**Hand-over after customer visit: triplex plunger pump with unloader**

The customer builds trade pressure washers for garages, farms and builders. They need a triplex plunger pump with its unloader attached. It is a mid-priced product: it must survive daily use and be worth repairing. Volume is 5,000 a year.

**Duty**
- 250 bar at the pump. Their lances' nozzles pass 15.5 L/min at that pressure.
- Clean water to 50 °C, fed at up to 6 bar.
- Their 7.5 kW motor turns at 1,450 rpm and gives 49 N m. It keeps running when the gun is shut, and must not stay loaded then.
- The gun's hose is rated at 315 bar, including shut-off peaks.
- Pressure set by hand from 60 bar or less up to 250 bar, with no more than 3 N m.
- Detergent drawn in when a wide nozzle is fitted, and not at high pressure.

**Fits to**
- Coupling hub: 24 mm bore, 30 mm long, 8 x 7 mm key to DIN 6885. The motor stands beside the pump; the hoses leave at the front, square to the shaft.
- Frame: four M8 screws from below, 88 mm apart across and 134 mm front to back. The shaft axis is 58 mm above the frame and 47 mm ahead of the rear pair.
- Ordinary garden hose with a G3/4 male end.
- Gun hose with a 3/8 inch quick plug, connected without tools, with 20 N at most to release it.
- Detergent hose, 6 mm bore.

**Limits**
- 350 mm front to back, 240 mm wide including the shaft, 210 mm high.
- 10.5 kg at most.
- Valves and water seals must be replaceable without draining the oil.

**Maker**
A pump maker working in metal and plastic. It machines one piece at a time, so mating halves cannot be bored bolted together. Its dies can have four slides at most.

The designer's answer:

**What the water asks of the drive**

1. **Three plungers of 18 mm with a 14.8 mm stroke.** They sweep 3 x 254.5 mm² x 14.8 mm = 11.30 cm³ a turn, or 16.4 L/min at 1,450 rpm. The nozzles' 15.5 L/min then needs 95 % volumetric efficiency. A 15 mm stroke would need only 93 %, but about 1 % more torque than the motor gives. At 250 bar each plunger carries 25 MPa x 254.5 mm² = 6.4 kN. For the same volume, 20 mm plungers would carry 7.9 kN, and 16 mm plungers would need a 19 mm stroke, running the seals 27 % faster.

2. **A crank across the plungers.** A tilted plate with its plungers on a 60 mm circle would need 14 degrees for this stroke and put 1.6 kN sideways on each. Its shaft would also lie in line with the plungers, so with the motor beside the pump the water end would face sideways. With a 7.4 mm throw and 44 mm rods, the crank's side thrust is 1.1 kN. Crossheads take it in 24 mm guide bores, so none reaches the plungers.

3. **A one-piece crank with split rods.** Undivided rods would need eccentrics of at least 45 mm, to contain a 30 mm journal and twice the throw. Their surface would run at 3.4 m/s, against 2.0 m/s for 26 mm pins. The crank is 42CrMo4, with R2 fillets at the pins. Two 32006 taper roller bearings carry it, and shims behind their cups set the play.

4. **Forged brass rods without shells.** Pressure is 6.4 kN / (12 x 12 mm) = 44 MPa in the eye and 18 MPa in the big end, inside its chamfers. The halves cannot be bored together, so each has its joint and bore cut in one set-up, and two lips on the cap centre it on the rod's flanks.

**Keeping water out of the oil**

5. **Aluminium for the oil end, brass for the water end.** Brass throughout would make the crankcase about three times as heavy; aluminium would corrode in the warm water. The A380 crankcase has 4.5 mm walls and cooling fins. The CW617N manifold bolts to its front.

6. **Two water seals, then an open room.** Each ceramic plunger runs through a high-pressure seal backed by a PTFE ring. Seepage returns through a drilling to suction, ahead of a low-pressure seal. Later drips fall out through a slot, and a slinger keeps them off the oil seal. The oil seals stay in the crankcase when the manifold comes off, so the oil stays in too.

7. **Eight M6 screws hold the manifold.** Pressure acts on 26 mm bores: 13.3 kN each, on the four screws round it. An inner screw serves two cylinders, whose strokes overlap, so it takes up to 6.6 kN, or 330 MPa. The preload, which must stay above that, and the screws' fatigue have yet to be worked out.

**Six valves that come out from outside**

8. **Discharge valves on top, suction valves in front, each under its own cap.** An 8 mm riser joins each pair to its chamber. Seat, plate, spring and acetal cage snap together as one cartridge. The 13 mm plate is 1.8 mm thick and spans a 10.5 mm bore at about 260 MPa, so plate and seat are hardened 420 stainless. At 2 mm lift the peak flow of 0.29 L/s passes the gap at about 4.5 m/s.

**Letting the motor idle when the gun shuts**

9. **An unloader, not a relief valve.** A relief valve would turn 250 bar x 15.5 L/min = 6.5 kW into heat whenever the gun was shut. Here a check valve traps the hose pressure, which lifts an 8 mm piston and holds a cone valve open, so water circulates at low pressure. The lifting area grows from 15.5 to 22 mm² as the pump pressure falls, so the valve snaps open.

10. **A spring that a hand can set.** 15.5 mm² x 25 MPa needs 390 N. The spring gives 49 N/mm, and 490 N with the valve lifted 2 mm. An M22 x 1 adjuster under the knob covers the range in six and a half turns. A locknut, set on test, stops it at 250 bar.

11. **The unloader sits on the side away from the shaft.** In front it would cover the suction caps. Hollow bolts hold its two forged brass bodies to the manifold and carry the water. A spigot between the bodies floats on an O-ring, so both seat squarely.

12. **Outlet and inlet.** The injector's 2.1 mm throat lowers the pressure at the detergent port, and a spring-loaded ball shuts that port at high pressure. The gun's plug is held by six balls under a sliding sleeve. The hose screws to a G3/4 swivel nut with a flat strainer in its washer; an 18 mm dome would keep out hose ends with a narrower bore.

**How it is made at 5,000 a year**

- Crankcase and covers: die-cast, then bored, faced and tapped. Fins run along the pulls with 3 degrees of draft; machined faces have 0.5 mm of stock.
- Manifold, unloader bodies, rods and caps: hot-forged brass with draft and mostly 1 mm or more of stock. Straight drills reach every water passage.
- Crankshaft: forged, turned, ground.
- Crossheads: turned, hardened, ground.
- Seats, plugs, bolts, fittings and unloader pieces: turned from bar, with thread reliefs and lead-ins for O-rings.
- Cages, knob and filler cap: injection-moulded.
- Valve plates and slingers: stamped; the plates are then hardened and ground. Springs: coiled.
- Bought: ceramic sleeves, bearings, seals, O-rings, wrist pins, balls, screws, key, sight glass, drain plug, hose washer with strainer.

**Order of assembly**

1. Pin rods to crossheads and push them in from the back.
2. Pass the crank in sideways through a cover bore; press on the bearing cones; fit the rod caps.
3. Fit the side covers with shims, cups and seals, then key, rear cover and filler.
4. Press in the oil seals; fit slingers, plungers and their bolts, with thread locker.
5. Lay the back rings, which support the seal cases, in the crankcase's front bores. Load the manifold with seals, valve cartridges and caps; slide it over the plungers and tighten it.
6. Build the unloader, bolt it on, fill with oil, test and set the locknut with the knob off.

**Check against the brief**

- 250 bar: not fully shown. Crank, manifold and unloader bodies must be worked out for fatigue before release: the manifold's 5 mm webs between 26 mm bores see about 25 MPa x 26 / 5 = 130 MPa when both neighbours push. Proof test to be done.
- 15.5 L/min: to be tested; it needs 95 % efficiency.
- 49 N m: to be tested. Water takes 25 MPa x 11.30 cm³ / 2π = 45.0 N m and friction an estimated 4, which makes 49.0 N m. A 7.5 mm throw would take 25 MPa x 11.45 cm³ / 2π + 4 = 49.6 N m. The 7.4 mm throw leaves nothing to spare, so friction must be measured before the throw is fixed. A still smaller pump would cut the margin on flow further.
- Idle with the gun shut: to be tested; the open bypass lets the water circulate at low pressure. But the same water goes round and heats up, so a thermal valve, which isn't in the model yet, must let it out.
- Hose under 315 bar: missed. I estimate 280 bar trapped at shut-off, which has to be tested, but if the unloader sticks shut, nothing else limits the pressure. The manifold's plugged discharge port must take a safety valve, with its outlet led down past the suction plug and away from the motor, which this port faces. Its seat and spring have to be worked out so that it stays shut at 280 bar and passes the full 16.4 L/min below 315 bar; its setting has to be tested.
- Setting range: met, 47 to 250 bar by spring force. Knob torque is an estimated 1.5 N m at most.
- Detergent: to be tested. The throat's jet, at 75 m/s, takes 28 bar of head, only partly recovered, so the hose sees less than the pump.
- Water at 50 °C and 6 bar feed: to be tested on the first pumps.
- Hub, key and frame: met; shaft end 24 x 30 mm, key 8 x 7 mm, M8 threads 88 x 134 mm apart, axis 58 mm up and 47 mm ahead of the rear pair.
- Garden hose: the thread fits, and the flat strainer lies 1.3 mm below the washer's face, clear of hose ends of any bore. It has less mesh than a dome, so its flow has to be tested.
- Gun hose: met; with the hose pressure let off, the sleeve moves 4 mm with 6 N of the 20 N allowed.
- Detergent hose: met, on a 7.8 mm barb.
- Size: met, 310 x 209 x 183 mm with the knob at its lowest pressure.
- Mass: 9.2 kg of 10.5 kg, without oil, safety valve and thermal valve; these must stay within the other 1.3 kg.
- Service without draining: met.
- Maker's limits: met; rod halves are bored apart, and the crankcase needs slides only at front, back and sides.
- Middle price: not costed.
- Daily use: not shown; bearing life has to be calculated and seal life tested.

Two more points for the first sample: wear of the rods, since CW617N is a forging brass rather than a special bearing alloy, and whether the filler cap screws fully home.

The model that follows has no safety valve and no thermal valve. This holds up its release.

design.py (build123d, millimetres) builds the pieces and their assembly, and ends with product, the parts list, where each made piece names the folder of its shop programs. Its other words: bodies: what moves as one, the first standing still; joins: how the copies of a body hold; joints: a tree, each at 0 in the pose drawn; holds_by: the pair that keeps a setting, or hand, or load; stops: copies that meet at the end of a range; loops: pins that close a linkage; springs: their two ends; order: each copy with the way it comes from, and how far; show: about six seconds of the product at work; stands: false if it is held, hung or bolted down; mounted: what a wall, door or bench holds; comes_out: pulls right out; part_of: the larger machine; yearly: how many are made in a year; spec: the ratings, loads, sizes and flows of such a product. Part 1 of 3:

FILE: design.py
"""Triplex plunger pump with bypass unloader: 250 bar, 15.5 L/min at 1450 rpm."""
import math

from build123d import *

# Crankcase, rear cover and manifold have their origin in the middle of the crank axis; the plungers work toward -y.

AXIS_Z = 58  # crank axis over the feet
PITCH = 31
CYLINDERS = (-PITCH, 0, PITCH)
G38, G12, G34 = (16.66, 1.337), (20.96, 1.814), (26.44, 1.814)  # pipe threads ISO 228: diameter, pitch
SKIN, SCALE = 0.5, 1  # machining stock on die castings and on forgings
DRAFT, FORGE_DRAFT = 1.5, 3
LEAD, LEAD_ANGLE = 0.5, 30  # lead-in of a bore that a seal is pushed into: on the radius, and from the axis
FRONT, BACK, RIGHT, LEFT, DOWN = Rot(90, 0, 0), Rot(-90, 0, 0), Rot(0, 90, 0), Rot(0, -90, 0), Rot(180, 0, 0)
SUB, CUT_TO = Mode.SUBTRACT, Mode.INTERSECT
STANDING = (Align.CENTER, Align.CENTER, Align.MIN)


def steps(z, *rows):
    """A turned outline as (d, z) points. A row is d, up to z, and the chamfers at its start and end (negative in a bore)."""
    points = []
    for row in rows:
        d, to, first, last = (*row, 0, 0)[:4]
        points += [(d - 2 * first, z)] * bool(first) + [(d, z + abs(first)), (d, to - abs(last))] + [(d - 2 * last, to)] * bool(last)
        z = to
    return points


def hex_head(flats, start, end, first=True, last=True):
    """The outline of a hexagon whose corners are turned off at 30 degrees."""
    corners, bevel = round(1.13 * flats, 1), round(0.045 * flats, 1)
    return [(flats - 0.5, start)] * first + [(corners, start + bevel * first), (corners, end - bevel * last)] + [(flats - 0.5, end)] * last


def turned(outline):
    """The solid inside a turned outline; a third number rounds that corner."""
    with BuildPart() as solid:
        with BuildSketch(Plane.XZ) as half:
            Polygon(*dict.fromkeys([(0, outline[0][1]), *[(p[0] / 2, p[1]) for p in outline], (0, outline[-1][1])]), align=None)
            for d, z, radius in (p for p in outline if len(p) == 3):
                fillet(half.vertices().sort_by_distance((d / 2, z))[0], radius)
        revolve(axis=Axis.Z)
    return solid.part


def sunk(z, *rows):
    """The outline of a stepped hole down from z; rows are d, depth and, if it has one, its lead-in."""
    points, top = [], z
    for row in rows:
        d, depth, lead = (*row, 0)[:3]
        points += [(d + 2 * lead, top)] * bool(lead) + [(d, top - lead / math.tan(math.radians(LEAD_ANGLE))), (d, z - depth)]
        top = z - depth
    return points


def hole(*rows, point=False):
    d, depth = rows[-1][:2]
    return turned(sunk(0, *rows) + [(0, -depth - 0.3 * d)] * point)


def spot_faced(spot, *rows):
    """A stepped hole, and the stock that is faced off its boss."""
    return turned([(spot, 3), (spot, 0)] + sunk(0, *rows))


def tap_drill(d, pitch):
    return round(d - pitch, 1) if d < 14 else round(4 * (d - pitch)) / 4


def tapped(d, pitch, thread, depth):
    return hole((d, thread), (tap_drill(d, pitch), depth), point=True)


def hexagon(flats, start, end, taper=0):
    with BuildPart() as bar:
        with BuildSketch(Plane.XY.offset(start)):
            RegularPolygon(flats / 2, 6, major_radius=False)
        extrude(amount=end - start, taper=taper)
    return bar.part


def lathe_piece(outline, bore=None, flats=None, across=()):
    """A piece from round or hexagon bar; across lists (d, z, angle) of holes drilled right through."""
    with BuildPart() as piece:
        add(turned(outline))
        if bore:
            add(turned(bore), mode=SUB)
        if flats:
            add(hexagon(flats, outline[0][1], outline[-1][1]), mode=CUT_TO)
        for d, z, angle in across:
            with Locations(Pos(0, 0, z) * Rot(0, 0, angle) * LEFT):
                Cylinder(d / 2, 40, mode=SUB)
    return piece.part


def ring(inside, outside, height):
    with BuildPart() as piece:
        with BuildSketch():
            Circle(outside / 2)
            Circle(inside / 2, mode=SUB)
        extrude(amount=height)
    return piece.part


# ---------------------------------------------------------------- crankcase and covers
FRONT_Y, REAR_Y = -98, 66
HALF_WIDTH, ROOF_Z, FLOOR_Z = (52, 53.5), (40.5, 56), (-40, -42)  # at the front and at the back
CASE_R, WALL = 17, 4.5
BULKHEAD_Y = (-74, -69.5)  # between drip room and oil
GUIDE_D, GUIDE_END_Y, GUIDE_OD = 24, -34, 32  # crosshead guides
OIL_SEAL_D, OIL_SEAL_W, OIL_SEAL_DEEP = 26, 7, 32  # the rods' oil seals sit on a shoulder
WAIST_X, WAIST_Y, WAIST = 51, -59, (44, 15)  # eases the side walls where the outer guides meet them
DRIP_W = 8  # slots under the plungers
FLANGE_X, FLANGE_SIDE, FLANGE_R = 69, 77, 7.5
COVER_SCREWS = [(a * 30.75, b * 30.75) for a in (-1, 1) for b in (-1, 1)]
COVER_TAP = (8, 1.25, 15, 17)  # d, pitch, thread, drilled depth
POCKETS = [Rot(0, 0, 90 * k + turn) * Pos(0, 37.2) for k in range(4) for turn in (30.5, 59.5)]  # core out the flanges' corners
BEARING_D, BEARING_T, CUP_W, SHOULDER_X = 55, 17, 13, 46.5  # taper roller bearings 32006; the cups slide into the covers, H7
SPIGOT_D, SPIGOT_L = 62, 19  # of the covers; their bores let the crank through with both cones on
COVER_BORE = [(65.2, 2.7, LEAD), (SPIGOT_D, 25)]  # O-ring and spigot
HEAD_SCREWS = [(k * PITCH / 2, z) for z in (12, -12) for k in (-3, -1, 1, 3)]
HEAD_TAP, M6_HOLE, HEAD_SPOT = (6, 1, 15, 21.5), 6.6, 13  # the spot face takes the whole top of the manifold's post
REAR_SCREWS = [(side * 57, z) for side in (-1, 1) for z in (34, -24)]
REAR_TAP, LUG_D, LUG_L = (6, 1, 12, 14), 12, 18
FOOT_X, FOOT_TAPS = 44, {-87: (8, 1.25, 15, 21.5), 47: (8, 1.25, 15, 18)}  # at these y
FEET = [(x, y) for x in (-FOOT_X, FOOT_X) for y in FOOT_TAPS]
FOOT, FOOT_SHIFT = (15, 23), 4  # the foot's middle lies behind its hole
FOOT_POCKETS = {-77: 25, 57: 18}  # y and depth
FILLER_Y, FILLER_Z, FILLER_THREAD, FILLER_SPOT, FILLER_SEAT = 44, 64.5, (16, 1.5), 25, (16.5, 3.2, LEAD)
FIN_PITCH, FIN_H, FIN_TIP, FIN_DRAFT = 7.75, 9.5, 1.8, 3
FLANK_PITCH, ARCH_PITCH, FIN_X = 8, 8.5, 64
SEAL_BORE, SEAL_SEAT = 29, 7  # seal cases: diameter, and depth in the crankcase
GUIDE_BORE = [(SEAL_BORE, SEAL_SEAT, LEAD), (OIL_SEAL_D + 0.6, OIL_SEAL_DEEP - OIL_SEAL_W - 0.5), (OIL_SEAL_D, OIL_SEAL_DEEP, 0.25),
              (GUIDE_D, 67)]  # the oil seal passes the drip slot in a wider bore
SHIM = (45.1, 54.8, 1)  # DIN 988, behind each cup, picked to leave the bearings no end play
COVER_T, BLIND_T, COVER_HOLE, CUP_FLOOR = 7, 9, 9, SHOULDER_X + BEARING_T + SHIM[2] - FLANGE_X
SHAFT_SEAL_D, NOSE_D, NOSE_Z, STEP_D, STEP_Z = 42, 55, 15.5, 61, 9.5
SHAFT_SEAL_W, SHAFT_SEAL_Z, SHAFT_HOLE = 7, 7.8, 36  # the seal is pressed onto a shoulder
REAR_T, LUG_T, PAN_H, BOSS_H = 5, 6, 10, 12  # rear cover
GROOVE_W, GROOVE_DEEP, GROOVE_DRAFT = 2.6, 1.55, 3  # its O-ring; the width is at the floor
REAR_PORTS = [(0, 22, 31), (-26.5, 14, 23)]  # sight glass and drain: z, thread x 1.5, boss


def along_case(pair, y):
    return pair[0] + (pair[1] - pair[0]) * (y - FRONT_Y) / (REAR_Y - FRONT_Y)


def case_section(y, inset=0, radius=None):
    top, bottom = along_case(ROOF_Z, y), along_case(FLOOR_Z, y)
    with BuildSketch(Plane.XZ.offset(-y)) as section:
        with Locations((0, (top + bottom) / 2)):
            Rectangle(2 * (along_case(HALF_WIDTH, y) - inset), top - bottom - 2 * inset)
        if radius:
            fillet(section.vertices(), radius)
    return section.sketch


def case_block(start, end, radius):
    """The case's tapering shape between two (y, inset)."""
    with BuildPart() as block:
        loft([case_section(*start), case_section(*end)], ruled=True)
        fillet(block.edges().filter_by(lambda e: abs(e.tangent_at(0).Y) > 0.9), radius)
    return block.part


def fin(outline, tip=FIN_TIP):
    """A fin in the XZ plane that thins toward +z; a third number rounds that corner of its outline."""
    low, high = min(p[1] for p in outline), max(p[1] for p in outline)
    root = tip + 2 * (high - low) * math.tan(math.radians(FIN_DRAFT))
    with BuildPart() as piece:
        with BuildSketch(Plane.XZ) as side:
            Polygon(*[p[:2] for p in outline], align=None)
            for x, z, radius in (p for p in outline if len(p) == 3):
                fillet(side.vertices().sort_by_distance((x, z))[0], radius)
        extrude(amount=root, both=True)
        with BuildSketch(Plane.YZ):
            Polygon((-root / 2, low), (root / 2, low), (tip / 2, high), (-tip / 2, high), align=None)
        extrude(amount=200, both=True, mode=CUT_TO)
    return piece.part


def long_fins():
    """Fins and pads along the roof, and fins under the floor."""
    slope = math.degrees(math.atan2(ROOF_Z[1] - ROOF_Z[0], REAR_Y - FRONT_Y))
    roof, floor = Pos(0, 0, along_case(ROOF_Z, 0)) * Rot(slope, 0, 0), Pos(0, 0, along_case(FLOOR_Z, 0)) * Rot(0, 180, 0)
    rows = [(roof, range(-3, 4), fin([(-77, -1), (-73, FIN_H, 5), (60, FIN_H, 5), (65, -1)])),
            (roof, (-4, 4), fin([(-94, -1), (-73, FIN_H, 12), (60, FIN_H, 5), (65, -1)])),
            (roof, (-5, 5), fin([(-97, -2), (-74, FIN_H - 3), (64, FIN_H - 3, 3), (67, -2)])),
            (roof, (-6, 6), fin([(38, -9), (42, FIN_H - 6, 3), (64, FIN_H - 6, 4), (67, -9)])),
            (roof, (-5, 5), fin([(-77, -4), (-75, FIN_H - 0.5, 1), (-52, FIN_H - 0.5, 1), (-51, -4)], tip=6)),
            (roof, (-4.2, 4.2), fin([(34.5, -1), (36, FIN_H + 0.5, 2), (66, FIN_H + 0.5, 4), (68, -1)], tip=6)),
            (floor, range(-3, 4), fin([(-70, -2), (-65, FIN_H, 5), (58, FIN_H, 5), (62, -2)]))]
    return [face * Pos(k * FIN_PITCH, 0) * Rot(0, 0, 90) * shape for face, places, shape in rows for k in places]


def lug(start, length, taper):
    """A lug for a screw of the rear cover, on the +x side at z = 0, running toward -y."""
    with BuildPart() as piece:
        with BuildSketch(Plane.XZ.offset(-start)):
            with Locations((REAR_SCREWS[-1][0], 0)):
                Circle(LUG_D / 2)
                with Locations((-8, 0)):
                    Trapezoid(LUG_D + 1.6, 16, 87, rotation=-90)
        extrude(amount=length, taper=taper)
    return piece.part


def flank():
    """What stands on the +x side: bearing housing, level fins, arched fins and lugs."""
    with BuildPart() as housing:
        with BuildSketch(Plane.YZ.offset(FLANGE_X + SKIN)):
            RectangleRounded(FLANGE_SIDE, FLANGE_SIDE, FLANGE_R)
        extrude(amount=-25, taper=-DRAFT)
    ahead, behind = fin([(-96, 48), (-75, FIN_X - 2, 24), (-36, FIN_X), (-36, 48)]), fin([(36, 48), (36, FIN_X), (61, FIN_X, 4), (65, 48)])
    parts = [Plane((0, 0, k * FLANK_PITCH), (0, 1, 0), (1, 0, 0)) * shape for shape, levels in ((ahead, range(-4, 5)), (behind, range(-1, 3))) for k in levels]
    for y in [(k - 3.5) * ARCH_PITCH for k in range(8)]:
        for way, high in ((1, along_case(ROOF_Z, y) + FIN_H - 3.3), (-1, 51)):
            arch = fin([(high, 5 * FIN_PITCH), (high - 1, 57, 14), (35, FIN_X + 2), (33, 5 * FIN_PITCH - 1)])
            parts.append(Plane((0, y, 0), (0, 0, way), (1, 0, 0)) * arch)
    with BuildPart() as ear:  # its blind end has draft toward the side
        add(lug(REAR_Y + SKIN, LUG_L + 1, 0))
        split(bisect_by=Plane((REAR_SCREWS[-1][0], REAR_Y + SKIN - LUG_L, 0), z_dir=Vector(0, 1).rotate(Axis.Z, FIN_DRAFT)))
    return [housing.part + parts, *[Pos(0, 0, z) * ear.part for x, z in REAR_SCREWS if x > 0]]


def oil_room():
    length = GUIDE_END_Y - BULKHEAD_Y[1]
    with BuildPart() as room:
        add(case_block((BULKHEAD_Y[1], WALL + 0.5), (REAR_Y + 2, WALL), CASE_R - WALL))
        with Locations([Pos(x, BULKHEAD_Y[1], 0) * BACK for x in CYLINDERS]):
            add(turned([(GUIDE_OD + 2, 0), (GUIDE_OD, length)]), mode=SUB)
        with BuildSketch(Plane.XZ.offset(-BULKHEAD_Y[1])):
            Rectangle(110, 15)
        extrude(amount=1 - length, taper=DRAFT, mode=SUB)
    return room.part


def drip_room():
    depth = BULKHEAD_Y[0] - FRONT_Y + 2
    with BuildPart() as room:
        add(case_block((FRONT_Y - 2, WALL), (BULKHEAD_Y[0], WALL + 2.7), CASE_R - WALL))
        with Locations([Pos(x, BULKHEAD_Y[0], 0) * FRONT for x in CYLINDERS]):
            add(turned([(SEAL_BORE + 6.5, 0), (SEAL_BORE + 5, depth)]), mode=SUB)
        with Locations([Pos(x, BULKHEAD_Y[0], z) * FRONT for x, z in HEAD_SCREWS]):
            add(turned([(13, 0), (11.5, depth)]), mode=SUB)
        Box(120, -4 * FRONT_Y, 24, mode=SUB)
        with BuildSketch(Plane.XZ.offset(2 - FRONT_Y)):
            with Locations([(x * 0.85, -25) for x in CYLINDERS]):
                Rectangle(DRIP_W, 36)
        extrude(amount=-depth, taper=DRAFT)
    return room.part


def pocket(length, depth):
    with BuildPart() as core:
        with BuildSketch(Plane.XY.offset(1)):
            SlotOverall(length, 5)
        extrude(amount=-depth - 1, taper=2)
    return core.part


def crankcase_casting():
    """The case as it leaves the die, without its cored holes."""
    with BuildPart() as foot:
        with BuildSketch(Plane.XY.offset(-AXIS_Z - SKIN)):
            RectangleRounded(*FOOT, 5)
        extrude(amount=32, taper=-DRAFT)
    with BuildPart() as shell:
        add(case_block((FRONT_Y - SKIN, 0), (REAR_Y + SKIN, 0), CASE_R))
        for side in (-1, 1):
            with BuildSketch(Plane((side * WAIST_X, WAIST_Y, 0), (0, 1, 0), (side, 0, 0))):
                RectangleRounded(*WAIST, 1)
            extrude(amount=3, taper=-10, mode=SUB)
    right = flank()
    with BuildPart() as case:
        add([shell.part, *long_fins(), *right, *[part.mirror(Plane.YZ) for part in right],
             *[Pos(x, y + FOOT_SHIFT) * foot.part for x, y in FEET], Pos(0, FILLER_Y) * turned([(25, 45), (23.5, FILLER_Z + SKIN)])])
        add([oil_room(), drip_room(), *[side * Pos(0, 0, FLANGE_X) * place * pocket(11.5, 18) for side in (RIGHT, LEFT) for place in POCKETS],
             *[Pos(x, y, -AXIS_Z) * DOWN * pocket(8, depth) for x in (-FOOT_X, FOOT_X) for y, depth in FOOT_POCKETS.items()]], mode=SUB)
    return case.part


def make_crankcase():
    with BuildPart() as case:
        add(crankcase_casting())
        with Locations((0, (FRONT_Y + REAR_Y) / 2, -AXIS_Z)):  # faced on five sides
            Box(2 * FLANGE_X, REAR_Y - FRONT_Y, 200, align=STANDING, mode=CUT_TO)
        add([*[side * Pos(0, 0, FLANGE_X) * hole(*COVER_BORE) for side in (RIGHT, LEFT)],
             *[side * Pos(a, b, FLANGE_X) * tapped(*COVER_TAP) for side in (RIGHT, LEFT) for a, b in COVER_SCREWS],
             *[Pos(x, FRONT_Y, 0) * FRONT * hole(*GUIDE_BORE) for x in CYLINDERS],
             *[Pos(x, FRONT_Y, z) * FRONT * tapped(*HEAD_TAP) for x, z in HEAD_SCREWS],
             *[Pos(x, REAR_Y, z) * BACK * tapped(*REAR_TAP) for x, z in REAR_SCREWS],
             *[Pos(x, y, -AXIS_Z) * DOWN * tapped(*FOOT_TAPS[y]) for x, y in FEET],
             Pos(0, FILLER_Y, FILLER_Z) * spot_faced(FILLER_SPOT, FILLER_SEAT, (FILLER_THREAD[0], 20))], mode=SUB)
    return case.part


def cover_plate(top):
    with BuildPart() as plate:
        with BuildSketch():
            RectangleRounded(FLANGE_SIDE, FLANGE_SIDE, FLANGE_R)
        extrude(amount=top, taper=DRAFT)
    return plate.part


COVER_SPIGOT, CUP_SEAT = steps(-SPIGOT_L, (SPIGOT_D - 0.02, 0, 0.8)), steps(-SPIGOT_L, (BEARING_D, CUP_FLOOR, -0.5))
COVER_HOLLOW = [(51, CUP_FLOOR), (50, BLIND_T - 4, 2)]
SHAFT_BORE = [(SHAFT_HOLE, BLIND_T - 4), (SHAFT_HOLE + 0.4, SHAFT_SEAL_Z)]
SHAFT_SEAL_SEAT = sunk(NOSE_Z, (SHAFT_SEAL_D, NOSE_Z - SHAFT_SEAL_Z, 0.4))[::-1]
COVER_NOSE = steps(COVER_T, (STEP_D, STEP_Z, 0, 0.5), (NOSE_D, NOSE_Z, 0, 0.5))


def make_drive_cover():
    with BuildPart() as cover:
        add([cover_plate(COVER_T), turned(COVER_SPIGOT), turned(COVER_NOSE)])
        add(turned(CUP_SEAT + COVER_HOLLOW + SHAFT_BORE + SHAFT_SEAL_SEAT), mode=SUB)
        with Locations(COVER_SCREWS):
            Hole(COVER_HOLE / 2)
    return cover.part


def make_blind_cover():
    with BuildPart() as cover:
        add([cover_plate(BLIND_T), turned(COVER_SPIGOT)])
        add(turned(CUP_SEAT + COVER_HOLLOW), mode=SUB)
        with Locations(COVER_SCREWS):
            Hole(COVER_HOLE / 2)
    return cover.part


def rear_outline(inset, y=0):
    return Pos(0, y, 0) * case_section(REAR_Y, inset, CASE_R - inset)


def rear_cover_casting():
    """A shallow ribbed pan with bosses for sight glass and drain plug."""
    with BuildPart() as groove:
        for side, mode in (-1, Mode.ADD), (1, SUB):
            extrude(rear_outline((WALL + side * GROOVE_W) / 2, GROOVE_DEEP), amount=GROOVE_DEEP + 1, taper=side * GROOVE_DRAFT, mode=mode)
    with BuildPart() as cover:
        extrude(rear_outline(-2, -SKIN), amount=-REAR_T - SKIN, taper=DRAFT)
        extrude(rear_outline(WALL - 3), amount=-PAN_H, taper=10)
        add([Pos(0, REAR_Y - SKIN, z) * Rot(180, 90 - math.copysign(90, x), 0) * lug(0, LUG_T + SKIN, DRAFT) for x, z in REAR_SCREWS])
        add([Plane((k * 10, REAR_Y, 7), (0, 0, 1), (0, 1, 0)) * fin([(-38, PAN_H - 1), (-34, PAN_H + 5, 3), (34, PAN_H + 5, 3), (38, PAN_H - 1)]) for k in (-4, -3, -2, 2, 3, 4)])
        extrude(rear_outline(WALL + 1, -1), amount=2.5 - PAN_H, taper=10, mode=SUB)
        add([Pos(0, REAR_Y, z) * BACK * turned([(boss - 4, 2), (boss, PAN_H - 1), (boss - 0.5, BOSS_H + SKIN)]) for z, d, boss in REAR_PORTS])
        add(groove.part, mode=SUB)
    return cover.part


def make_rear_cover():
    with BuildPart() as cover:
        add(rear_cover_casting())
        split(bisect_by=Plane.XZ.offset(-REAR_Y), keep=Keep.BOTTOM)
        add([Pos(0, REAR_Y + BOSS_H + 1, z) * BACK * hole((boss + 0.5, 1), (d, BOSS_H)) for z, d, boss in REAR_PORTS], mode=SUB)
        add([Pos(x, REAR_Y + LUG_T, z) * BACK * hole((M6_HOLE, 10)) for x, z in REAR_SCREWS], mode=SUB)
    return cover.part


FILLER_L, FILLER_HEX, FILLER_TOP, FILLER_VENT = 13, (17, 7), (16, 12.5), (1.5, 8)
FILLER_SHANK = steps(-FILLER_L, (FILLER_THREAD[0], -2.5, 1), (13.6, 0))
FILLER_HOLLOW = [(10, -FILLER_L), (9.4, FILLER_TOP[1] - 2.5, 1)]


def make_filler_cap():
    with BuildPart() as cap:
        add([turned(FILLER_SHANK), hexagon(FILLER_HEX[0], 0, FILLER_HEX[1], taper=1),
             turned([(13.6, FILLER_HEX[1]), (13.6, 9), (FILLER_TOP[0], 9), (*FILLER_TOP, 1)])])
        add(turned(FILLER_HOLLOW), mode=SUB)
        with Locations(Pos(0, 0, FILLER_VENT[1]) * BACK):
            Cylinder(FILLER_VENT[0] / 2, 10, align=STANDING, mode=SUB)
    return cap.part


# ---------------------------------------------------------------- crank drive
THROW, ROD_L, PHASES = 7.4, 44, (120, 0, 240)  # 3 plungers of 18 x 14.8: 11.30 cm3 a turn
PIN_D, PIN_PLAY, PIN_W, PIN_FILLET = 26, 0.06, 18, 2
WEB_D, WEB_X, COLLAR_D = 46, 45, 37  # the collar leaves room for a puller behind the cone
JOURNAL_D, JOURNAL_FILLET, TRACK_D = 30.015, 0.8, 29.9  # journals m5; the cone slips over the shaft seal's track
SHAFT_D, SHAFT_X, TAIL_X = 24, (86, 116), -64  # motor end 24 x 30
KEY, KEY_X, KEYWAY, KEY_SLOT = (25, 8, 7), 101, 4, (25, 7.97)  # DIN 6885, slot P9
SHAFT_TAP = (8, 1.25, 16, 20)
CRANKPINS = [(x, THROW * math.cos(math.radians(a)), THROW * math.sin(math.radians(a))) for x, a in zip(CYLINDERS, PHASES)]
CRANK = steps(TAIL_X, (JOURNAL_D, -SHOULDER_X, 1), (COLLAR_D, -WEB_X), (WEB_D, WEB_X), (COLLAR_D, SHOULDER_X), (JOURNAL_D, -TAIL_X),
              (TRACK_D, SHAFT_X[0], 0, 1), (SHAFT_D, SHAFT_X[1], 0, 0.7))
WRIST_D, WRIST_SEAT, WRIST_L, EYE_D, EYE_W = 12, 11.99, 20, 16.5, 12  # 44 MPa in the eye
BIG_D, BIG_W, BIG_STOCK, BOLT_AT, BOLT_BOSS = 34, PIN_W - 0.2, 1.5 * SCALE, 17.5, (12, 9)  # boss: length on the rod and on the cap
REGISTER, REGISTER_R, LIP = 23.5, 3, (3, 5)  # the cap's two lips, wide and high, fit over the rod's flanks and centre it

JOINT = [(0, PIN_D / 2 + 0.5), (1, PIN_D / 2 - 0.5)]  # eased at the bore, so that no edge wipes the oil off
ROD_JOINT = [(BOLT_BOSS[0] + 1, REGISTER), (REGISTER_R + 0.2, REGISTER), (0, REGISTER - REGISTER_R - 0.2), *JOINT]
CAP_JOINT = [(-LIP[1] - 1, REGISTER + 0.01), (0, REGISTER + 0.01), *JOINT]
ROD_THREAD, CAP_HOLE, CAP_SPOT, EYE_OIL, CAP_OIL = (5, 0.8), 5.5, 10, 2.5, 3  # screw and oil holes
SKIRT, CROWN, STEM_D, STEM_END = 11, 13.5, 14, 37.5

EYE_POCKET, EYE_FLOOR = (EYE_W + 0.8, 19, 3), 9  # blind, so that the skirt is whole above and below, where the rod thrusts
CROSSHEAD = steps(-SKIRT, (GUIDE_D - 0.05, CROWN, 0.5, 0.5), (STEM_D, STEM_END, 0, 0.5))
PLUNGER_D, PLUNGER_L, BOLT_D, SLINGER = 18, 40, 8, (8.2, 21, 1)
STEM_SOCKET, STEM_TAP = 4, (6, 1, 15, 18)
BOLT_SHANK, BOLT_L, BOLT_HEAD, BOLT_GROOVE = PLUNGER_L + 4.5, PLUNGER_L + 15, (12, 5), (6.4, -7, -4.5)
BOLT_THREAD, BOLT_BLANK = -BOLT_SHANK - 2.2, STEM_TAP[0] - 0.65 * STEM_TAP[1]  # where the rolled thread ends, and its blank


def make_crankshaft():
    with BuildPart() as shaft:
        add(RIGHT * turned(CRANK))
        with Locations([Pos(x, 0, 0) * RIGHT for x in CYLINDERS]):
            Cylinder(WEB_D, PIN_W, mode=SUB)
        with Locations([Pos(pin) * RIGHT for pin in CRANKPINS]):
            Cylinder((PIN_D - PIN_PLAY) / 2, PIN_W)
        for d, radius in (PIN_D - PIN_PLAY, PIN_FILLET), (JOURNAL_D, JOURNAL_FILLET):
            rounds = shaft.edges().filter_by(GeomType.CIRCLE).filter_by(lambda e: abs(2 * e.radius - d) < 0.001 and abs(e.center().X) <= SHOULDER_X + 0.1)
            fillet(rounds, radius)
        with BuildSketch(Plane.XY.offset(SHAFT_D / 2 - KEYWAY)):
            with Locations((KEY_X, 0)):
                SlotOverall(*KEY_SLOT)
        extrude(amount=KEYWAY, mode=SUB)
        with Locations(Pos(SHAFT_X[1], 0, 0) * RIGHT):
            add([tapped(*SHAFT_TAP), turned([(0, -5.5), (11, 0)])], mode=SUB)
    return shaft.part


def big_end_forging(boss, lip=(BIG_STOCK, BIG_STOCK)):
    """Half a big end on the +x side of its joint face, with stock on that face, on both sides and in the bore."""
    with BuildPart() as half:
        with BuildSketch() as outline:
            Circle(BIG_D / 2 + 0.4)
            Rectangle(2 * boss + 2 * SCALE, 2 * (REGISTER + lip[0]))
            Circle(PIN_D / 2 - BIG_STOCK, mode=SUB)
            split(bisect_by=Plane.YZ.offset(-lip[1]))
            with Locations((-BIG_STOCK - 10, 0)):
                RectangleRounded(20, 2 * (REGISTER - BIG_STOCK), REGISTER_R, mode=SUB)
            fillet(outline.vertices().filter_by(lambda v: abs(v.Y) > BOLT_AT and v.X > 0), 2)
        extrude(amount=BIG_W / 2 + SCALE, taper=FORGE_DRAFT)
        mirror(about=Plane.XY)
    return half.part


def rod_forging():
    with BuildPart() as rod:
        with BuildSketch():
            Polygon((14, -7), (ROD_L - 4.5, -5.5), (ROD_L - 4.5, 5.5), (14, 7), align=None)
        extrude(amount=4.5, taper=7)
        with Locations((ROD_L, 0)):
            add(turned([(EYE_D, 0), (EYE_D - 0.8, EYE_W / 2 + SCALE, 3)]))
        mirror(about=Plane.XY)
        add(big_end_forging(BOLT_BOSS[0] - SCALE))
    return rod.part


def big_end(forging, joint):
    outline = [(-10, 30), (joint[0][0], 30), *joint] if joint is ROD_JOINT else joint
    with BuildPart() as piece:
        add(forging)
        Box(120, 80, BIG_W, mode=CUT_TO)
        with BuildSketch() as parted:
            Polygon(*[(x, -y) for x, y in outline], *outline[::-1], align=None)
            if corners := parted.vertices().filter_by(lambda v: abs(v.X) < 0.1 and abs(v.Y) > REGISTER):
                fillet(corners, REGISTER_R)
        extrude(amount=BIG_W, both=True, mode=SUB)
        add(turned(steps(-BIG_W / 2, (PIN_D, BIG_W / 2, -PIN_FILLET, -PIN_FILLET))), mode=SUB)
    return piece.part


def make_connecting_rod():
    with BuildPart() as rod:
        add(big_end(rod_forging(), ROD_JOINT))
        with Locations([Pos(ROD_L, 0, 0) * side * Pos(0, 0, EYE_W / 2) for side in (Rot(), DOWN)]):
            Cylinder(EYE_D, 3, align=STANDING, mode=SUB)
        with Locations((ROD_L, 0)):
            Hole(WRIST_D / 2 + 0.015)
        with Locations([Pos(0, y, 0) * LEFT for y in (-BOLT_AT, BOLT_AT)]):
            add(hole((ROD_THREAD[0], BOLT_BOSS[0] + 2)), mode=SUB)
        with Locations(Pos(ROD_L, 0, 0) * BACK):
            Cylinder(EYE_OIL / 2, EYE_D, align=STANDING, mode=SUB)
    return rod.part


def make_rod_cap():
    with BuildPart() as cap:
        add(big_end(big_end_forging(BOLT_BOSS[1], LIP), CAP_JOINT))
        with Locations([Pos(BIG_D / 2, y, 0) * RIGHT for y in (-BOLT_AT, BOLT_AT)]):
            add(hole((CAP_SPOT, BIG_D / 2 - BOLT_BOSS[1]), (CAP_HOLE, BIG_D)), mode=SUB)
        with Locations(RIGHT):
            Cylinder(CAP_OIL / 2, BIG_D, align=STANDING, mode=SUB)
    return cap.part


def make_crosshead():
    """Origin on the wrist pin, which lies along x. The flats at its ends let air and oil in and out behind the oil seal."""
    with BuildPart() as crosshead:
        add(lathe_piece(CROSSHEAD, across=[(WRIST_SEAT, 0, 0)]))
        Box(WRIST_L, GUIDE_D, 3 * STEM_END, mode=CUT_TO)
        with BuildSketch(Plane.XY.offset(EYE_FLOOR)):
            RectangleRounded(*EYE_POCKET)
        extrude(amount=-EYE_FLOOR - SKIRT, mode=SUB)
        with Locations((0, 0, STEM_END)):
            add([hole((BOLT_D, STEM_SOCKET)), tapped(*STEM_TAP)], mode=SUB)
    return crosshead.part


def make_plunger_bolt():
    groove, start, end = BOLT_GROOVE
    shank = steps(-BOLT_L, (STEM_TAP[0], BOLT_THREAD, 0.6), (BOLT_BLANK, -BOLT_SHANK - 1)) + steps(-BOLT_SHANK, (BOLT_D - 0.1, start), (groove, end), (BOLT_D - 0.1, 0))
    return lathe_piece(shank + hex_head(BOLT_HEAD[0], 0, BOLT_HEAD[1], first=False), flats=BOLT_HEAD[0])


def make_slinger():
    return ring(*SLINGER)


# ---------------------------------------------------------------- manifold
PLATE_HALF, PLATE_TOP, EAR_X, EAR_Z = 52, 40.5, 54.5, 18.5
PARTING_Z = 12.5  # the dies' parting slopes from one gallery to the other between these heights
CHEEK_Y, SCREW_SEAT_Y, CROWN_Y, BLEND = -137.5, -140, -143.5, 2.5
TOP_Y, TOP_Z, TOP_D, TOP_FOOT, RIM_Z, DECK_Y = -133.5, 42, 32, 13.5, (32, 38), -115  # discharge valves
DECK, DECK_FACE = [(0, 0), (0.6, DECK_Y - TOP_Y)], (100, 42, 8)  # its flank; what is faced on top
LOW_Y, LOW_Z, LOW_D = -146, -27.5, 31  # suction valves
PORT_X, PORT_D = 59, 31
OUT_Y, OUT_Z, IN_Y, IN_Z = -121, 28, -111, -29  # discharge and suction ports
OUT_TAP, IN_TAP = (*G38, 14, 16.2), (*G12, 12.8, 15.6)
PORTS = [(OUT_Y, OUT_Z, OUT_TAP), (IN_Y, IN_Z, IN_TAP)]
OUT_GALLERY, OUT_DROP, IN_GALLERY = 9, 2.5, 13
CAP_THREAD, CAP_L, CAP_RECESS, CAGE_L, SEAT_BASE, SEAT_D, VALVE_BORE = (22, 1.5), 11, 1.5, 11.5, 4, 18, 10.5
VALVE_DEPTH = CAP_L - CAP_RECESS + CAGE_L + SEAT_BASE
VALVE_POCKET = [(22.5, 3, LEAD), (CAP_THREAD[0], CAP_L + 2.5), (tap_drill(*CAP_THREAD), VALVE_DEPTH - 6), (SEAT_D, VALVE_DEPTH, LEAD)]
PACKING_D, PACKING_H = 26, 5  # the high-pressure seal
CYLINDER_BORE = [(SEAL_BORE, 6.7, LEAD), (PACKING_D, 17.2, LEAD), (18.5, 39)]  # seal case, packing with 0.2 of end play, chamber
VALVES = [Pos(x, TOP_Y, TOP_Z) for x in CYLINDERS] + [Pos(x, LOW_Y, LOW_Z) * FRONT for x in CYLINDERS]
SPOT_D = 33
RISER_Y, RISER_D, RISER_END = -130.5, 8, -21  # joins both valves to the plunger's chamber
LEAK_D, LEAK_Y, LEAK_TILT, LEAK_L = 2.5, -103.2, 25, 13  # takes seepage back to suction


def slab(y, ends, width, low, high, radius):
    """A block that is fullest at y and has draft toward its ends."""
    with BuildPart() as block:
        for end in ends:
            with BuildSketch(Plane.XZ.offset(-y)):
                with Locations((0, (low + high) / 2)):
                    RectangleRounded(width, high - low, radius)
            extrude(amount=y - end, taper=DRAFT)
    return block.part


def in_a_row(d):
    """A round boss for each cylinder, blended into its neighbours."""
    with BuildSketch() as row:
        with Locations([(x, 0) for x in CYLINDERS]):
            Circle(d / 2)
        fillet(row.vertices().filter_by(lambda v: abs(abs(v.X) - PITCH / 2) < 0.1), BLEND)
    return row.sketch


def deck(front, d, low, high, radii):
    """An upright outline at the discharge valves, filled out to the gallery behind them, with draft toward the front."""
    with BuildPart() as piece:
        with BuildSketch(Plane((0, TOP_Y, 0))) as plan:
            add(front)
            Polygon(*[(side * (PITCH + d / 2 + out), y) for side, rows in ((1, DECK), (-1, DECK[::-1])) for out, y in rows], align=None)
            fillet(plan.vertices().group_by(Axis.Y)[-1], 5)
        extrude(amount=60)
        add(slab(DECK_Y + 1, (TOP_Y - d,), 140, low, high, 1), mode=CUT_TO)
        for face, radius in zip(piece.faces().filter_by(lambda f: abs(f.normal_at().Z) > 0.9).sort_by(Axis.Z), radii):
            fillet([edge for edge in piece.edges() if edge in face.edges()], radius)
    return piece.part


def cheeks():
    """Cylinders, screw posts and suction valves' bosses, blended into one another."""
    with BuildPart() as piece:
        with BuildSketch(Plane.XZ.offset(-CHEEK_Y)) as front:
            for places, d in ((HEAD_SCREWS, 12.5), ([(x, 0) for x in CYLINDERS], 29), ([(x, LOW_Z) for x in CYLINDERS], LOW_D + 0.8)):
                with Locations(places):
                    Circle(d / 2)
            with Locations((0, -6)):
                Rectangle(2 * PITCH + 22, 44)
            offset(amount=BLEND)
            offset(amount=-BLEND)
        extrude(amount=CHEEK_Y - IN_Y, taper=-DRAFT)
    return piece.part


def manifold_forging():
    rear = FRONT_Y + SCALE
    post = turned([(12.2, -1), (11.8, CHEEK_Y - SCREW_SEAT_Y + SCALE, 1)])
    crown = turned([(28, -1), (27, 3, 2), (21.6, 3), (21, CHEEK_Y - CROWN_Y, 1.2)])
    with BuildPart() as barrels:
        extrude(Plane((0, CHEEK_Y + 1, LOW_Z), (1, 0, 0), (0, -1, 0)) * in_a_row(LOW_D + 0.6), amount=CHEEK_Y - LOW_Y + SCALE + 1, taper=DRAFT)
        fillet(barrels.edges().group_by(Axis.Y)[0], 1.5)
    towers = deck(in_a_row(TOP_D), TOP_D, TOP_FOOT, TOP_Z + SCALE + 0.8, (4, 2.5))
    with BuildSketch() as oval:
        SlotCenterToCenter(2 * PITCH, TOP_D + 3)
    rim = deck(oval.sketch, TOP_D + 3, *RIM_Z, (1.8, 1.8))
    heel = turned([(LOW_D + 2, -0.5), (LOW_D + 1, 8, 6), (12, 11)])
    port = turned([(25, 0), (27, PORT_X - 5.5), (PORT_D, PORT_X - 4.5, 1), (PORT_D, PORT_X + SCALE), (2, PORT_X + 2.8)])
    lean = Rot(math.degrees(math.atan2(IN_Y - OUT_Y, 2 * PARTING_Z)), 0, 0)
    ears = slab(IN_Y, (rear, OUT_Y - 0.5), 120, -EAR_Z, EAR_Z, 1) & Pos(0, (IN_Y + OUT_Y) / 2) * lean * slab(0, (-30, 30), 2 * EAR_X, -40, 40, 1)
    with BuildPart() as head:
        add([slab(OUT_Y, (rear, TOP_Y), 2 * PLATE_HALF, 8, PLATE_TOP, 15), ears,
             slab(IN_Y, (rear,), 2 * PLATE_HALF, -23, 0, 3), towers, rim, barrels.part, cheeks(),
             *[Pos(x, CHEEK_Y, z) * FRONT * post for x, z in HEAD_SCREWS],
             *[Pos(x, CHEEK_Y, 0) * FRONT * crown for x in CYLINDERS],
             *[Pos(x, IN_Y, LOW_Z) * BACK * heel for x in CYLINDERS],
             *[Pos(0, y, z) * side * port for y, z in ((OUT_Y, OUT_Z), (IN_Y, IN_Z)) for side in (RIGHT, LEFT)]])
    return head.part


def leak_drill(x):
    """Where the seepage drilling starts, in the floor of the seal case's bore; it runs along this place's -z."""
    return Pos(x, LEAK_Y, -SEAL_BORE / 2) * Rot(-LEAK_TILT, 0, 0)


def make_manifold():
    with BuildPart() as head:
        add(manifold_forging())
        split(bisect_by=Plane.XZ.offset(-FRONT_Y))
        with BuildSketch(Plane((0, TOP_Y, TOP_Z))):
            RectangleRounded(*DECK_FACE)
        extrude(amount=4, mode=SUB)
        spot = turned([(SPOT_D, 0), (SPOT_D, 4)])
        add([*[place * spot for place in VALVES[3:]], *[Pos(0, y, z) * side * Pos(0, 0, PORT_X) * spot for y, z, tap in PORTS for side in (RIGHT, LEFT)],
             *[Pos(x, SCREW_SEAT_Y - 12, z) * FRONT * hole((HEAD_SPOT, 12), (M6_HOLE, 60)) for x, z in HEAD_SCREWS]], mode=SUB)
        add([*[place * hole(*VALVE_POCKET) for place in VALVES],
             *[Pos(x, FRONT_Y, 0) * BACK * hole(*CYLINDER_BORE) for x in CYLINDERS],
             *[Pos(0, y, z) * side * Pos(0, 0, PORT_X) * hole((tap[0], tap[2]), (tap_drill(*tap[:2]), tap[3])) for y, z, tap in PORTS for side in (RIGHT, LEFT)]], mode=SUB)
        add([*[Pos(x, RISER_Y, TOP_Z - VALVE_DEPTH + 1) * hole((RISER_D, TOP_Z - VALVE_DEPTH + 1 - RISER_END)) for x in CYLINDERS],
             *[Pos(x, LOW_Y, LOW_Z) * FRONT * hole((VALVE_BORE, IN_Y - LOW_Y - 2)) for x in CYLINDERS],
             *[leak_drill(x) * Pos(0, 0, 2) * hole((LEAK_D, LEAK_L + 2)) for x in CYLINDERS],
             Pos(PORT_X, OUT_Y, OUT_Z - OUT_DROP) * RIGHT * hole((OUT_GALLERY, 2 * PORT_X)),
             Pos(PORT_X, IN_Y, IN_Z) * RIGHT * hole((IN_GALLERY, 2 * PORT_X))], mode=SUB)
    return head.part


# ---------------------------------------------------------------- valves, seals and plugs
CAP_HEX = (22, 2, 9)  # across flats, from, to
VALVE_CAP = steps(-CAP_L, (CAP_THREAD[0], -3, 1), (19.3, 0), (28, CAP_HEX[1], 0, 0.4)) + hex_head(*CAP_HEX, first=False)
SEAT_L, BEAD_D, HOOK_D, HOOK_H = 6.2, 13.9, 13.2, 1.2  # the cage's four hooks snap under the seat's bead
SEAT = steps(0, (SEAT_D - 0.1, 1, 0.3), (15.6, 3), (SEAT_D - 0.1, SEAT_BASE), (HOOK_D - 0.1, SEAT_BASE + HOOK_H + 0.1), (BEAD_D, SEAT_L, 0, 0.3))
PLATE_D, PLATE_T, VALVE_LIFT, CAGE_TOP = 13, 1.8, 2, 1.5  # the hardened plate spans its seat at 260 MPa
SEAT_DEPTH, PLATE_Z = VALVE_DEPTH - SEAT_L, SEAT_L - SEAT_BASE  # the seat's face: in its pocket, and over the cage's feet
PEG_Z = PLATE_Z + PLATE_T + VALVE_LIFT
CAGE_BORE, CAGE_SLOT = BEAD_D + 0.1, (1.7, 3)  # the mould forms each hook through a slot in the roof
CAGE_PARTING = 8  # parted and gated here, where the cage stands clear of the seat's bore and of the cap
CAGE = [(SEAT_D - 0.45, 0), (SEAT_D - 0.3, CAGE_PARTING), (SEAT_D - 0.5, CAGE_L, 0.5)]
SEAL_CASE_L, BACK_RING = 13.5, (19, SEAL_BORE - 0.2, 2)
SEAL_CASE = steps(0, (PACKING_D - 0.06, 4), (SEAL_BORE - 0.06, 5, 0.3), (26.6, 7), (SEAL_BORE - 0.06, SEAL_CASE_L, 0, 0.4))  # its nose enters the packing's bore
SEAL_CASE_BORE = steps(0, (PLUNGER_D + 0.3, 1.5), (20, 8.5), (24, SEAL_CASE_L, 0, -0.4))
ANTI_EXTRUSION, RIDGE_D = (PLUNGER_D + 0.04, PACKING_D - 0.04, 1.5), (PLUNGER_D + PACKING_D) / 2  # at the packing's heel; between its lips
HEAD_RING = steps(0, (PACKING_D - 0.2, 2)) + [(RIDGE_D + 1.4, 2), (RIDGE_D + 0.5, 3.6)]  # holds the packing's lips apart and its heel home
HEAD_RING_BORE = steps(0, (PLUNGER_D + 0.5, 2)) + [(RIDGE_D - 1.4, 2), (RIDGE_D - 0.5, 3.6)]
SEAL_CASE_HOLES = [(2, 2.75, 0), (2, 2.75, 90)]
OUT_RING, IN_RING = 2.03, 1.5  # thickness of the sealing washers
OUT_FLATS, IN_FLATS, PLUG_HEAD = 22, 24, 7.5
OUT_REACH, IN_REACH = 12, 10  # of plugs and hollow bolts into their ports
OUT_PILOT, IN_PILOT = (17.1, 1.7), (G12[0], 1.2)  # under the plugs' heads: they centre the washers


def screw_end(thread, start, relief_from, relief_to=0):
    """A male thread that ends in a relief."""
    return steps(start, (thread[0], relief_from, 0.7 * thread[1]), (round(thread[0] - 1.5 * thread[1], 1), relief_to))


def plug(thread, length, relief, pilot, flats):
    d, high = pilot
    return screw_end(thread, -length, -high - relief, -high) + steps(-high, (d, 0)) + hex_head(flats, 0, PLUG_HEAD, first=False)


OUT_PLUG, IN_PLUG = plug(G38, round(OUT_REACH + OUT_RING), 2.5, OUT_PILOT, OUT_FLATS), plug(G12, IN_REACH + IN_RING, 3, IN_PILOT, IN_FLATS)


def make_valve_cap():
    with BuildPart() as cap:
        add(lathe_piece(VALVE_CAP, steps(-CAP_L, (SEAT_D, CAP_RECESS - CAP_L))))
        with BuildSketch(Plane.XY.offset(CAP_HEX[1])):
            Circle(CAP_HEX[0])
            RegularPolygon(CAP_HEX[0] / 2, 6, major_radius=False, mode=SUB)
        extrude(amount=CAP_HEX[2], mode=SUB)
    return cap.part


def make_valve_seat():
    return lathe_piece(SEAT, steps(0, (VALVE_BORE, SEAT_L)))


def make_valve_plate():
    with BuildPart() as plate:
        Cylinder(PLATE_D / 2, PLATE_T, align=STANDING)
    return plate.part


def cage_blades():
    """The room over the hooks, up through the roof."""
    with BuildPart() as blade:
        with BuildSketch(Plane.XY.offset(HOOK_H)):
            with Locations(((CAGE_BORE - CAGE_SLOT[0]) / 2 + 0.1, 0)):
                Rectangle(*CAGE_SLOT)
        extrude(amount=CAGE_L - HOOK_H, taper=-0.6)
    return [Rot(0, 0, 90 * k) * blade.part for k in range(4)]


def make_valve_cage():
    """Four legs guide the plate and hook onto the seat, so that the valve is one cartridge; the peg centres the spring and stops the lift."""
    with BuildPart() as hooks:
        add(lathe_piece(steps(0, (CAGE_BORE + 1, HOOK_H)), steps(0, (HOOK_D, HOOK_H, -0.4))))
        with BuildSketch():
            with PolarLocations(0, 2, angular_range=180):
                Rectangle(30, CAGE_SLOT[1] - 0.2)
        extrude(amount=HOOK_H, mode=CUT_TO)
    with BuildPart() as cage:
        add(turned(CAGE))
        add([turned([(CAGE_BORE + 0.1, 0), (CAGE_BORE - 0.1, CAGE_L - CAGE_TOP)]), *cage_blades()], mode=SUB)
        add(hooks.part)
        with BuildSketch():
            with PolarLocations(0, 2, start_angle=45, angular_range=180):
                Rectangle(30, 7)
        extrude(amount=CAGE_L - CAGE_TOP, taper=1, mode=SUB)
        add(turned([(6.2, PEG_Z), (6.6, CAGE_L)]))
        add(turned([(2.8, PEG_Z), (3.1, CAGE_L)]), mode=SUB)
    return cage.part


def make_head_ring():
    return lathe_piece(HEAD_RING, HEAD_RING_BORE)


def make_seal_case():
    return lathe_piece(SEAL_CASE, SEAL_CASE_BORE, across=SEAL_CASE_HOLES)


def make_back_ring():
    return ring(*BACK_RING)


def make_discharge_plug():
    return lathe_piece(OUT_PLUG, flats=OUT_FLATS)


def make_suction_plug():
    return lathe_piece(IN_PLUG, flats=IN_FLATS)


# ---------------------------------------------------------------- unloader; origin where stem and outlet cross
OUT_EYE_W, EYE_OD, UNLOADER_Y = 22, 30, -144.5
UNLOADER_X = -PORT_X - OUT_RING - OUT_EYE_W / 2
IN_EYE_W = OUT_EYE_W + 2 * (OUT_RING - IN_RING)
OUT_EYE_Y, IN_EYE_Y = OUT_Y - UNLOADER_Y, IN_Y - UNLOADER_Y
BODY_TOP, BODY_D, STUB_Z, STUB_D, BARREL_D, BARREL_END = 31, 27.5, -16, 21, 24, 47
HOUSING_THREAD, GUIDE_Z, BYPASS_Z, BYPASS_BORE = (20, 1.5), (7, 14), (-14, -8), 6.5
BODY_BORE = [(20.5, 3, LEAD), (HOUSING_THREAD[0], 14), (tap_drill(*HOUSING_THREAD), BODY_TOP - GUIDE_Z[1]), (14, BODY_TOP - GUIDE_Z[0], LEAD),
             (11.5, BODY_TOP - BYPASS_Z[1]), (11, BODY_TOP - BYPASS_Z[0], 0.25), (7, 70)]
SPIGOT = steps(-36, (14.6, -33, 0.6), (11.8, -30.35), (14.6, STUB_Z))  # floats in the inlet body so that both eyes seat
OUTLET_END, CHECK_SEAT, OUTLET_BORE, FEED_D, LEAD_IN = BARREL_END + 11, 10, 10.5, 6, 0.4
OUTLET_GROOVE = (14.6, 2.65)  # O-ring at the root of the outlet's thread
OUTLET = steps(BARREL_END, (OUTLET_GROOVE[0], BARREL_END + OUTLET_GROOVE[1]), (G38[0], OUTLET_END, 0, 0.9))
BARB_AT, BARB_Z, BARB_BOSS, BARB_TAP = 38.5, 15.5, 16, (10, 1, 7.5, 9)
PILOT_D, PILOT_AT, PILOT_TILT, PILOT_L = 2, (0, -9.5, 14.5), 30, 12.5  # brings hose pressure under the piston
PILOT_SPOT = 3  # a flat in the bore's corner, on which the slanted drill starts square
INLET_TOP, INLET_FACE, INLET_THREAD, INLET_FLATS, INLET_SPOT = 32.5, 17, (18, 1.5), 27, 31
INLET_BORE = [(18.5, 3, LEAD), (INLET_THREAD[0], 12.5), (tap_drill(*INLET_THREAD), 15), (11, INLET_FACE + IN_EYE_Y)]
RETURN_BORE = [(15, 13, LEAD), (8, INLET_TOP)]
OUT_EYE_BORE, IN_EYE_BORE = 17, 21.25


def eye(width):
    """The forged eye of a hollow bolt, along x, with stock on both faces."""
    return RIGHT * turned([(EYE_OD - 1.2, -width / 2 - SCALE, 1), (EYE_OD, 0), (EYE_OD - 1.2, width / 2 + SCALE, 1)])


def bored_eye(y, width, bore):
    """What machining takes from an eye."""
    return Pos(0, y, 0) * RIGHT * turned(steps(-width, (EYE_OD + 1, -width / 2), (bore, width / 2), (EYE_OD + 1, width)))

def unloader_forging():
    stock = 2 * SCALE
    with BuildPart() as body:
        add([turned([(0, SPIGOT[0][1] - 2), (15 + stock, SPIGOT[0][1] - 1), (15 + stock, STUB_Z - 1.5), (STUB_D, STUB_Z - 0.5), (STUB_D, 7),
                     (BODY_D, 10, 2), (BODY_D, BODY_TOP + SCALE), (0, BODY_TOP + 2)]),
             FRONT * turned([(20, -OUT_EYE_Y), (20, -8), (BARREL_D, 0), (BARREL_D, BARREL_END + 0.5), (G38[0] + stock, BARREL_END + 1.5),
                             (G38[0] + stock, OUTLET_END + 0.5), (0, OUTLET_END + 1.5)]),
             Pos(0, -BARB_AT) * turned([(BARB_BOSS, 0), (BARB_BOSS, BARB_Z + SCALE), (0, BARB_Z + 2)]),
             Pos(0, OUT_EYE_Y) * eye(OUT_EYE_W),
             Pos(0, -19, 7) * Rot(-PILOT_TILT, 0, 0) * turned([(7, 0), (7, 16)])])
    return body.part


def make_unloader_body():
    with BuildPart() as body:
        add(unloader_forging())
        add([turned(steps(SPIGOT[0][1] - 3, (30, STUB_Z))) - turned(SPIGOT), FRONT * (turned(steps(BARREL_END, (30, OUTLET_END + 3))) - turned(OUTLET)),
             bored_eye(OUT_EYE_Y, OUT_EYE_W, OUT_EYE_BORE)], mode=SUB)
        add([Pos(0, 0, BODY_TOP) * spot_faced(BODY_D + 2, *BODY_BORE),
             Pos(0, -BARB_AT, BARB_Z + 3) * hole((BARB_BOSS + 2, 3), (BARB_TAP[0], BARB_TAP[2] + 3), (tap_drill(*BARB_TAP[:2]), BARB_TAP[3] + 3), (2, BARB_Z))], mode=SUB)
        add([Pos(0, -OUTLET_END, 0) * FRONT * hole((OUTLET_BORE, OUTLET_END - CHECK_SEAT, LEAD), (FEED_D, OUTLET_END + OUT_EYE_Y)),
             FRONT * turned([(0, CHECK_SEAT - FEED_D / 2 - LEAD_IN), (FEED_D + 2 * LEAD_IN, CHECK_SEAT)]),
             Pos(PILOT_AT) * Rot(-PILOT_TILT, 0, 0) * Pos(0, 0, 5) * hole((PILOT_SPOT, 5), (PILOT_D, PILOT_L + 5))], mode=SUB)
    return body.part


def inlet_forging():
    """Its mouth is a hexagon, for the spanner that holds it against the hose."""
    mouth = turned([(21, -IN_EYE_Y), (21, -10), (26, 0), (30.5, 6), (30.5, INLET_FACE + SCALE), (0, INLET_FACE + 2.8)])
    with BuildPart() as body:
        add([turned([(0, -19), (16, -18, 2), (17, -6), (23, 4), (23.5, INLET_TOP + SCALE), (0, INLET_TOP + 2)]),
             FRONT * (mouth & Rot(0, 0, 30) * hexagon(INLET_FLATS, -IN_EYE_Y, INLET_FACE + 3)),
             Pos(0, IN_EYE_Y) * eye(IN_EYE_W)])
    return body.part


def make_inlet_body():
    with BuildPart() as body:
        add(inlet_forging())
        add([bored_eye(IN_EYE_Y, IN_EYE_W, IN_EYE_BORE), Pos(0, 0, INLET_TOP) * spot_faced(28, *RETURN_BORE)], mode=SUB)
        add(Pos(0, -INLET_FACE, 0) * FRONT * spot_faced(INLET_SPOT, *INLET_BORE), mode=SUB)
    return body.part


def hollow_bolt(thread, reach, flats, waist, bore, cross, middle):
    """Outline, bore, hexagon and cross holes; middle is half the stack that it clamps."""
    length = round(2 * middle + reach)
    outline = steps(-length, (thread[0], reach + 3 - length, 0.7 * thread[1]), (waist, -4), (thread[0] - 0.1, 0)) + hex_head(flats, 0, PLUG_HEAD, first=False)
    return outline, steps(-length, (bore, -7)) + [(0, -7 + 0.3 * bore)], flats, [(cross, -round(middle), 90)]


OUT_BOLT = hollow_bolt(G38, OUT_REACH, OUT_FLATS, 14.5, 7, 5, OUT_RING + OUT_EYE_W / 2)
IN_BOLT = hollow_bolt(G12, IN_REACH, IN_FLATS, 18, 11, 8, IN_RING + IN_EYE_W / 2)


def make_discharge_bolt():
    return lathe_piece(*OUT_BOLT)


def make_suction_bolt():
    return lathe_piece(*IN_BOLT)


# Bypass valve. Shut, piston less seat is 15.5 mm2, so 390 N hold 250 bar; open, piston less spindle is 22 mm2, so it snaps up and stays
PISTON_D, SPINDLE_D, BYPASS_LIFT, KNOB_THREAD = 8, 6, 2, (22, 1)
HOUSING_HEX, HOUSING_TOP, HOUSING_L, NOSE_END = (24, 7), 33, 11.5, GUIDE_Z[1] + 0.2 - BODY_TOP
HOUSING = (steps(NOSE_END, (13, -HOUSING_L), (HOUSING_THREAD[0], -3, 1), (17.3, 0)) + hex_head(HOUSING_HEX[0], 0, HOUSING_HEX[1], first=False)
           + steps(HOUSING_HEX[1], (20.5, 8.6), (KNOB_THREAD[0], HOUSING_TOP, 0, 0.7)))
HOUSING_BORE = [(PISTON_D + 2 * LEAD, z) for z in (NOSE_END, -12.5)] + steps(-11.5, (PISTON_D, HOUSING_HEX[1]), (17.5, HOUSING_TOP))  # wider at the cross holes, to spare the O-ring
HOUSING_HOLES = [(2.5, NOSE_END + 2.3, 90)]
STEM_GUIDE = steps(GUIDE_Z[0], (13.9, 9.5, 0.2), (11.6, 11.5), (13.9, GUIDE_Z[1]))
STEM_GUIDE_BORE = steps(GUIDE_Z[0], (SPINDLE_D, GUIDE_Z[1], 0, -LEAD_IN))
VALVE_TOP, STEM_TOP = GUIDE_Z[0] - BYPASS_LIFT, 41
SPINDLE_GROOVE, PISTON_GROOVE = (4.4, 7.7, 11), (5.6, 24, 27)  # d, from, to; the spindle has pressure from either side, and two back-up rings
STEM = steps(VALVE_TOP - 7, (4, VALVE_TOP - 1.3, 0.5), (3, VALVE_TOP), (SPINDLE_D - 0.05, SPINDLE_GROOVE[1]), SPINDLE_GROOVE[::2], (SPINDLE_D - 0.05, 18),
             (PISTON_D - 0.05, PISTON_GROOVE[1]), PISTON_GROOVE[::2], (PISTON_D - 0.05, STEM_TOP, 0, 0.5))
BYPASS_SEAT = steps(BYPASS_Z[0], (11.03, -12, 0.4), (9.4, -10.7), (11.03, BYPASS_Z[1]))
BYPASS_SEAT_BORE = steps(BYPASS_Z[0], (BYPASS_BORE, BYPASS_Z[1], 0, -0.15))
